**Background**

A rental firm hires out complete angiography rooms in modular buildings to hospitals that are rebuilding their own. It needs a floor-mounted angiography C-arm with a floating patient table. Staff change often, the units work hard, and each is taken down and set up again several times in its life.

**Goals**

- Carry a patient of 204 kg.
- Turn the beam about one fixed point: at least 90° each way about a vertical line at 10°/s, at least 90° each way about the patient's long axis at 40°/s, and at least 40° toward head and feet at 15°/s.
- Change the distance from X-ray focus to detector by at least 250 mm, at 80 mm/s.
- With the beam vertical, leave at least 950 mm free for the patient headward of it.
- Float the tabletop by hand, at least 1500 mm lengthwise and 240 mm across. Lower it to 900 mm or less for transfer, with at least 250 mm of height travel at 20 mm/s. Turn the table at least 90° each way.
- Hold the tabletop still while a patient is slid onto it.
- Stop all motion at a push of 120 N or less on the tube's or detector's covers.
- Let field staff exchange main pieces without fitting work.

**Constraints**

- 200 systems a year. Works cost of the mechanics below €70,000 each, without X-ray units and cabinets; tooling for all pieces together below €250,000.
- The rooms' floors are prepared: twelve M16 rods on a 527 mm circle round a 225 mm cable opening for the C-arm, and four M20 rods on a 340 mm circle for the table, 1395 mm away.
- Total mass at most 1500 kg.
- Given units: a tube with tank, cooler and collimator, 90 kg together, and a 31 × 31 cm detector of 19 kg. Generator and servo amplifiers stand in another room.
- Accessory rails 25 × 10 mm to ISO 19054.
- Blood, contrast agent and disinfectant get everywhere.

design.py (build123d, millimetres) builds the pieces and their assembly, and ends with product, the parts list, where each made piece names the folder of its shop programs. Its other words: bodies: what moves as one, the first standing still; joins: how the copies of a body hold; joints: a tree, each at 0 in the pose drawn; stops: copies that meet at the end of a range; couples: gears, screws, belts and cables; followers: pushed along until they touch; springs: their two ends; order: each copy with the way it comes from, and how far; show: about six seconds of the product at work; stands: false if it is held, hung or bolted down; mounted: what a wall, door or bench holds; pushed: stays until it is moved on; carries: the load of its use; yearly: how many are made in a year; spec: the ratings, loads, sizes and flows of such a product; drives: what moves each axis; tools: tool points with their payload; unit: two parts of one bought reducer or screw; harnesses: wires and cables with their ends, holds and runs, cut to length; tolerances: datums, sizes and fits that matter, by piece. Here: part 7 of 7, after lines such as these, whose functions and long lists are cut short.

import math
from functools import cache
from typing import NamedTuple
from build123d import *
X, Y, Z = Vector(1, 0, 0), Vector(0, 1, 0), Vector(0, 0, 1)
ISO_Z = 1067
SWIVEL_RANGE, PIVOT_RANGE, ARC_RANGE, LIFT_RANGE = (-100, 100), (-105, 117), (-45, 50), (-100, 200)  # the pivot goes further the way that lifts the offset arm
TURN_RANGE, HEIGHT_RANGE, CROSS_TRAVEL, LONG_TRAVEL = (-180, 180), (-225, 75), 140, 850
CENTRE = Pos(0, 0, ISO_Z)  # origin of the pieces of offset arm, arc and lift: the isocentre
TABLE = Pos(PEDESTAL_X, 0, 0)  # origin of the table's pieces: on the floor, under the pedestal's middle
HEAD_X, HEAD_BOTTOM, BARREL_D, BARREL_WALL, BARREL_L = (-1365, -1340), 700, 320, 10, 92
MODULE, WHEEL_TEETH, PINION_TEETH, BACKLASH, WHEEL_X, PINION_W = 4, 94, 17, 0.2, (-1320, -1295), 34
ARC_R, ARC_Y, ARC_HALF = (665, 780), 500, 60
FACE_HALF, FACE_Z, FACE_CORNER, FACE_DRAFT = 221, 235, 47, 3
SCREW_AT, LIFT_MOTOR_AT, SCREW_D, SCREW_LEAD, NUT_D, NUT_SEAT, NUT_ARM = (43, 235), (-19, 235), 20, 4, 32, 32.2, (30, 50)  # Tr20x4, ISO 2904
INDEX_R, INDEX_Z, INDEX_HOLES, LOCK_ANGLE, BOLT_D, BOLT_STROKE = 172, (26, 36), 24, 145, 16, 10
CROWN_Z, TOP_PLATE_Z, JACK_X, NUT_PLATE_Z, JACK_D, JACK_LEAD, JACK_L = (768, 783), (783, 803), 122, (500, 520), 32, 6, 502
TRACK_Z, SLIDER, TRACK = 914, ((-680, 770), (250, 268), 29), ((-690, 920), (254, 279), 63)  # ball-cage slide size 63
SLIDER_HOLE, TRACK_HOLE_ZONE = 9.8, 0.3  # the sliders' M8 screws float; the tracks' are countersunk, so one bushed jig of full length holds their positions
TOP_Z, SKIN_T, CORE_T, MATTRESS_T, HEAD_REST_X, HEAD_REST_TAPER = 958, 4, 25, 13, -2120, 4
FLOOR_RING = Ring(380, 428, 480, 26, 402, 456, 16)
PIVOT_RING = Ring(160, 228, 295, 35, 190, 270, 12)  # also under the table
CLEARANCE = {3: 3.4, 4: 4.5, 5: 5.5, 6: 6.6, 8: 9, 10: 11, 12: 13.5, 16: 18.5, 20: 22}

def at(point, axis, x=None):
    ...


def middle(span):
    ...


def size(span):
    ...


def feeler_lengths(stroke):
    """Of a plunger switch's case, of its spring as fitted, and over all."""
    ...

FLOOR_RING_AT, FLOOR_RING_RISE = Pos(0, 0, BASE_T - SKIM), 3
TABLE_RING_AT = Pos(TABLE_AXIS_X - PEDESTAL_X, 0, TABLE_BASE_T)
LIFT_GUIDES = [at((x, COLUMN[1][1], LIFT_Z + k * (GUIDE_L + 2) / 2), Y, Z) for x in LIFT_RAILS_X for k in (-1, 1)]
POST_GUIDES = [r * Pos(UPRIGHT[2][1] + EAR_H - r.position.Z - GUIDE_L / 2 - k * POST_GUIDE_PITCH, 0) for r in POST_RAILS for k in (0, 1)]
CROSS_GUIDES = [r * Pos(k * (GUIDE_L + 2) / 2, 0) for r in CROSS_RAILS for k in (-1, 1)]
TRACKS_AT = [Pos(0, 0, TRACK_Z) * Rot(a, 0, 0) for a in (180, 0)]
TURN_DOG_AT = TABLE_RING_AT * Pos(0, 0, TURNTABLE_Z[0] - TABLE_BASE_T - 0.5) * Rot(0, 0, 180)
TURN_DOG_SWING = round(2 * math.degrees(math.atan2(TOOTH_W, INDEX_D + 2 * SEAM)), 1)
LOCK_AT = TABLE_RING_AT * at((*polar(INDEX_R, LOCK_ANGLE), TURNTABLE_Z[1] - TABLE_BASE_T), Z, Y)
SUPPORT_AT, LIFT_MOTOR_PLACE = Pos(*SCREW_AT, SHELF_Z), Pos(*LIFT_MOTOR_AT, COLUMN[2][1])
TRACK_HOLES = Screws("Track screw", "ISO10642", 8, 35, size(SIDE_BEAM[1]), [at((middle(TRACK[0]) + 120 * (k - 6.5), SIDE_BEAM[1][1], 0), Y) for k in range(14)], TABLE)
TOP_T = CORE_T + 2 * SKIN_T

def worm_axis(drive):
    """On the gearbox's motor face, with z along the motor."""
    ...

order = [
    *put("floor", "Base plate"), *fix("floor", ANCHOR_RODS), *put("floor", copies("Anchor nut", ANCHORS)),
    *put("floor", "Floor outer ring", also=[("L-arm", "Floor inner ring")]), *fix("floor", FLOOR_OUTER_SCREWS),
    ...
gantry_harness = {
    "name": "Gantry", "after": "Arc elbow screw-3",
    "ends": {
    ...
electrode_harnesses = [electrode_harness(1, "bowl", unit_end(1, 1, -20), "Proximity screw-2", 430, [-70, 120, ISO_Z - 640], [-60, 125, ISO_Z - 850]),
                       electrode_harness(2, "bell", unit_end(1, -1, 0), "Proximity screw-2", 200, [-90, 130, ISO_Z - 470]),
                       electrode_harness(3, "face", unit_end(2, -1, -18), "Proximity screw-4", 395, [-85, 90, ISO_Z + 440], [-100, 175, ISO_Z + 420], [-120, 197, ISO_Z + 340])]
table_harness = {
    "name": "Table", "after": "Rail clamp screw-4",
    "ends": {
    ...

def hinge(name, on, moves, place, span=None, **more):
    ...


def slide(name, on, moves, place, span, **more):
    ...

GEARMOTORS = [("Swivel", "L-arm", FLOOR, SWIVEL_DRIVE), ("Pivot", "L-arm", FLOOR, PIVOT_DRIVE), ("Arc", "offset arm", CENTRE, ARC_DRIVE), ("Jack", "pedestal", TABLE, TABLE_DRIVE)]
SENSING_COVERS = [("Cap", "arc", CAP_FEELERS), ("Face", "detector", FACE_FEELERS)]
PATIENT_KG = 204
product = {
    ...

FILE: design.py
    "joints": [
        hinge("swivel", "floor", "L-arm", FLOOR_RING_AT * Pos(0, 0, FLOOR_RING.width / 2), SWIVEL_RANGE),
        hinge("pivot", "L-arm", "offset arm", at((HEAD_X[0] - PIVOT_RING.width / 2, 0, ISO_Z), X), PIVOT_RANGE),
        hinge("arc", "offset arm", "arc", at((0, ARC_Y, ISO_Z), -Y), ARC_RANGE),
        slide("lift", "arc", "detector", CENTRE * Pos(LIFT_GUIDES[0].position), LIFT_RANGE),
        *(slide(f"{cover.lower()} touch", on, cover.lower(), CENTRE * switches.places[0] * at((0, 0, feeler_lengths(switches.stroke)[0]), -Z), (0, switches.stroke))
          for cover, on, switches in SENSING_COVERS),
        hinge("table turn", "floor", "pedestal", TABLE * TABLE_RING_AT * Pos(0, 0, PIVOT_RING.width / 2), TURN_RANGE,
              after={"long float": LONG_TRAVEL, "turn lock": BOLT_STROKE}, holds_by=["Lock bolt-1", "Index bush-1"]),  # between the bushes the caliper holds it
        slide("turn lock", "pedestal", "lock bolt", TABLE * LOCK_AT, (0, BOLT_STROKE)),
        hinge("turn dog", "pedestal", "turn dog", TABLE * TURN_DOG_AT * Pos(0, 0, -size(INDEX_Z) / 2), (-TURN_DOG_SWING, TURN_DOG_SWING)),
        slide("table height", "pedestal", "column", TABLE * Pos(POST_GUIDES[0].position), HEIGHT_RANGE),
        slide("cross float", "column", "carriage", TABLE * at(CROSS_GUIDES[0].position, Y), (-CROSS_TRAVEL, CROSS_TRAVEL), holds_by=["Cross brake-1", "Head lid-1"]),
        slide("long float", "carriage", "top", TABLE * at((0, -middle(SLIDER[1]), TRACK_Z), X), (-LONG_TRAVEL, LONG_TRAVEL),
              after={"swivel": -90}, holds_by=["Long brake-1", "Brake strip-1"]),
        *(hinge(f"{name.lower()} output", on, f"{name.lower()} output", frame * drive.place * Pos(0, 0, drive.height / 2)) for name, on, frame, drive in GEARMOTORS),
        *(hinge(f"{name.lower()} rotor", on, f"{name.lower()} rotor", frame * drive.place * worm_axis(drive)) for name, on, frame, drive in GEARMOTORS),
        hinge("lift screw", "detector", "lift screw", CENTRE * SUPPORT_AT),
        hinge("lift rotor", "detector", "lift rotor", CENTRE * LIFT_MOTOR_PLACE),
    ],
    # The hard stops of swivel, pivot and arc lie outside their ranges, by the overtravel.
    "stops": [{"joint": "lift", "at": LIFT_RANGE[0], "between": ["Lift shelf-1", "Saddle-1"]},
              {"joint": "lift", "at": LIFT_RANGE[1], "between": ["Detector plate-1", "Saddle-1"]},
              {"joint": "turn lock", "at": 0, "between": ["Lock bolt-1", "Index bush-1"]},
              {"joint": "turn lock", "at": BOLT_STROKE, "between": ["Lock bolt-1", "Turn lock-1"]},
              *({"joint": "table turn", "at": end, "between": ["Turn dog-1", "Turn dog screw-1"]} for end in TURN_RANGE),
              *({"joint": "turn dog", "at": s * TURN_DOG_SWING, "between": ["Turn dog-1", "Turn dog screw-1"]} for s in (-1, 1)),
              *({"joint": f"{cover.lower()} touch", "at": end, "between": [f"{cover} plunger-1", f"{cover} switch-1"]} for cover, _, switches in SENSING_COVERS for end in (0, switches.stroke)),
              {"joint": "table height", "at": HEIGHT_RANGE[0], "between": ["Top plate-1", "Near upright-1"]},
              {"joint": "table height", "at": HEIGHT_RANGE[1], "between": ["Jack nut-1", "End washer-4"]},
              {"joint": "cross float", "at": -CROSS_TRAVEL, "between": ["Far carriage side-1", "Cross buffer-2"]},
              {"joint": "cross float", "at": CROSS_TRAVEL, "between": ["Near carriage side-1", "Cross buffer-1"]},
              {"joint": "long float", "at": LONG_TRAVEL, "between": ["End stop-1", "Long buffer-1"]},
              {"joint": "long float", "at": -LONG_TRAVEL, "between": ["End stop-2", "Long buffer-2"]}],
    "followers": [{"joint": "turn dog", "between": ["Turn dog-1", "Index ring-1"], "pushed": True}],
    "springs": [{"copy": f"{cover} spring-{k}", "from": [on, list((CENTRE * p * Pos(0, 0, case)).position)],
                 "to": [cover.lower(), list((CENTRE * p * Pos(0, 0, case + spring)).position)]}
                for cover, on, switches in SENSING_COVERS for case, spring, _ in [feeler_lengths(switches.stroke)] for k, p in enumerate(switches.places, 1)],
    "couples": [
        {"follows": "swivel output", "drive": "swivel", "between": ["Drive sprocket-1", "Fixed sprocket-1"], "belt": "Chain-1"},
        {"follows": "pivot output", "drive": "pivot", "ratio": WHEEL_TEETH / PINION_TEETH, "between": ["Pivot pinion-1", "Pivot wheel-1"]},
        {"follows": "arc output", "drive": "arc", "between": ["Arc pulley-1", "Arc belt-1"], "belt": "Arc belt bight-1"},
        {"follows": "lift screw", "drive": "lift", "ratio": 360 / SCREW_LEAD, "between": ["Lead screw-1", "Lift nut-1"], "unit": True},
        {"follows": "lift rotor", "drive": "lift screw", "between": ["Motor pulley-1", "Screw pulley-1"], "belt": "Lift belt-1"},
        {"follows": "jack output", "drive": "table height", "ratio": -360 / JACK_LEAD, "between": ["Jack worm wheel-1", "Jack nut-1"], "unit": True},
        *({"follows": f"{name.lower()} rotor", "drive": f"{name.lower()} output", "ratio": drive.ratio, "between": [f"{name} rotor-1", f"{name} worm wheel-1"], "unit": True}
          for name, _, _, drive in GEARMOTORS),
    ],
    # Motor torque x ratio x efficiency: swivel 1.27 Nm x 1500 x 0.45 = 860 Nm, pivot 3.18 x 442 x 0.71 = 1000 Nm, arc 1.91 x 1185 x 0.7 = 1580 Nm; slip clutches limit swivel and arc.
    # Lift: 0.48 Nm x 3 x 2 pi / 4 mm x 0.38 = 860 N. Table height: 1.59 Nm x 15 x 0.83 x 2 pi / 6 mm x 0.36 = 7460 N.
    "drives": [{"joint": "swivel", "by": ["Swivel stator-1", "Swivel rotor-1"], "rated": 600, "peak": 800, "speed": 10, "brake": True},
               {"joint": "pivot", "by": ["Pivot stator-1", "Pivot rotor-1"], "rated": 1000, "peak": 2000, "speed": 40, "brake": True},
               {"joint": "arc", "by": ["Arc stator-1", "Arc rotor-1"], "rated": 1200, "peak": 1600, "speed": 15, "brake": True},
               {"joint": "lift", "by": ["Lift stator-1", "Lift rotor-1"], "rated": 850, "peak": 1700, "speed": 80, "brake": True},
               {"joint": "table height", "by": ["Jack stator-1", "Jack rotor-1"], "rated": 7000, "peak": 14000, "speed": 20, "brake": True}],
    "tools": [{"on": "Detector face-1", "at": [0, 0, ISO_Z + FACE_Z], "payload_kg": 0},
              {"on": "Upper skin-1", "at": [0, 0, TOP_Z + TOP_T], "payload_kg": PATIENT_KG}],
    "carries": [{"on": ["Upper skin-1"], "newtons": round(PATIENT_KG * 9.81)}],
    "harnesses": [gantry_harness, table_harness, *electrode_harnesses],
    "order": order,
    "show": [{"move": {"long float": 450, "table height": 40, "lift": -20}, "seconds": 1.2},
             {"move": {"pivot": 35, "arc": 22, "lift": 160}, "seconds": 1.5},
             {"move": {"pivot": -35, "arc": -22, "cross float": 50}, "seconds": 2},
             {"move": {"pivot": 0, "arc": 0, "swivel": 45, "cross float": -50, "turn lock": BOLT_STROKE}, "seconds": 1.5},
             {"move": {"swivel": 0, "table turn": 15, "cross float": 0}, "seconds": 1.2},
             {"move": {"table turn": 0, "long float": 0, "table height": 0, "lift": 0}, "seconds": 1.2},
             {"move": {"turn lock": 0}, "seconds": 0.2}],
    "tolerances": {f"{side} side beam": {"features": [{"at": list((track * p * Pos(0, 0, -TRACK_HOLES.grip / 2)).position), "d": CLEARANCE[TRACK_HOLES.d], "position": TRACK_HOLE_ZONE}
                                                      for p in TRACK_HOLES.places]} for side, track in zip(("Near", "Far"), TRACKS_AT)},
    "stands": False,
    "mounted": ["Base plate-1", "Table base-1"],
    "spec": {"grams": 1_250_000},  # an estimate: positioner 700 to 800 kg, table 500 to 600 kg
}
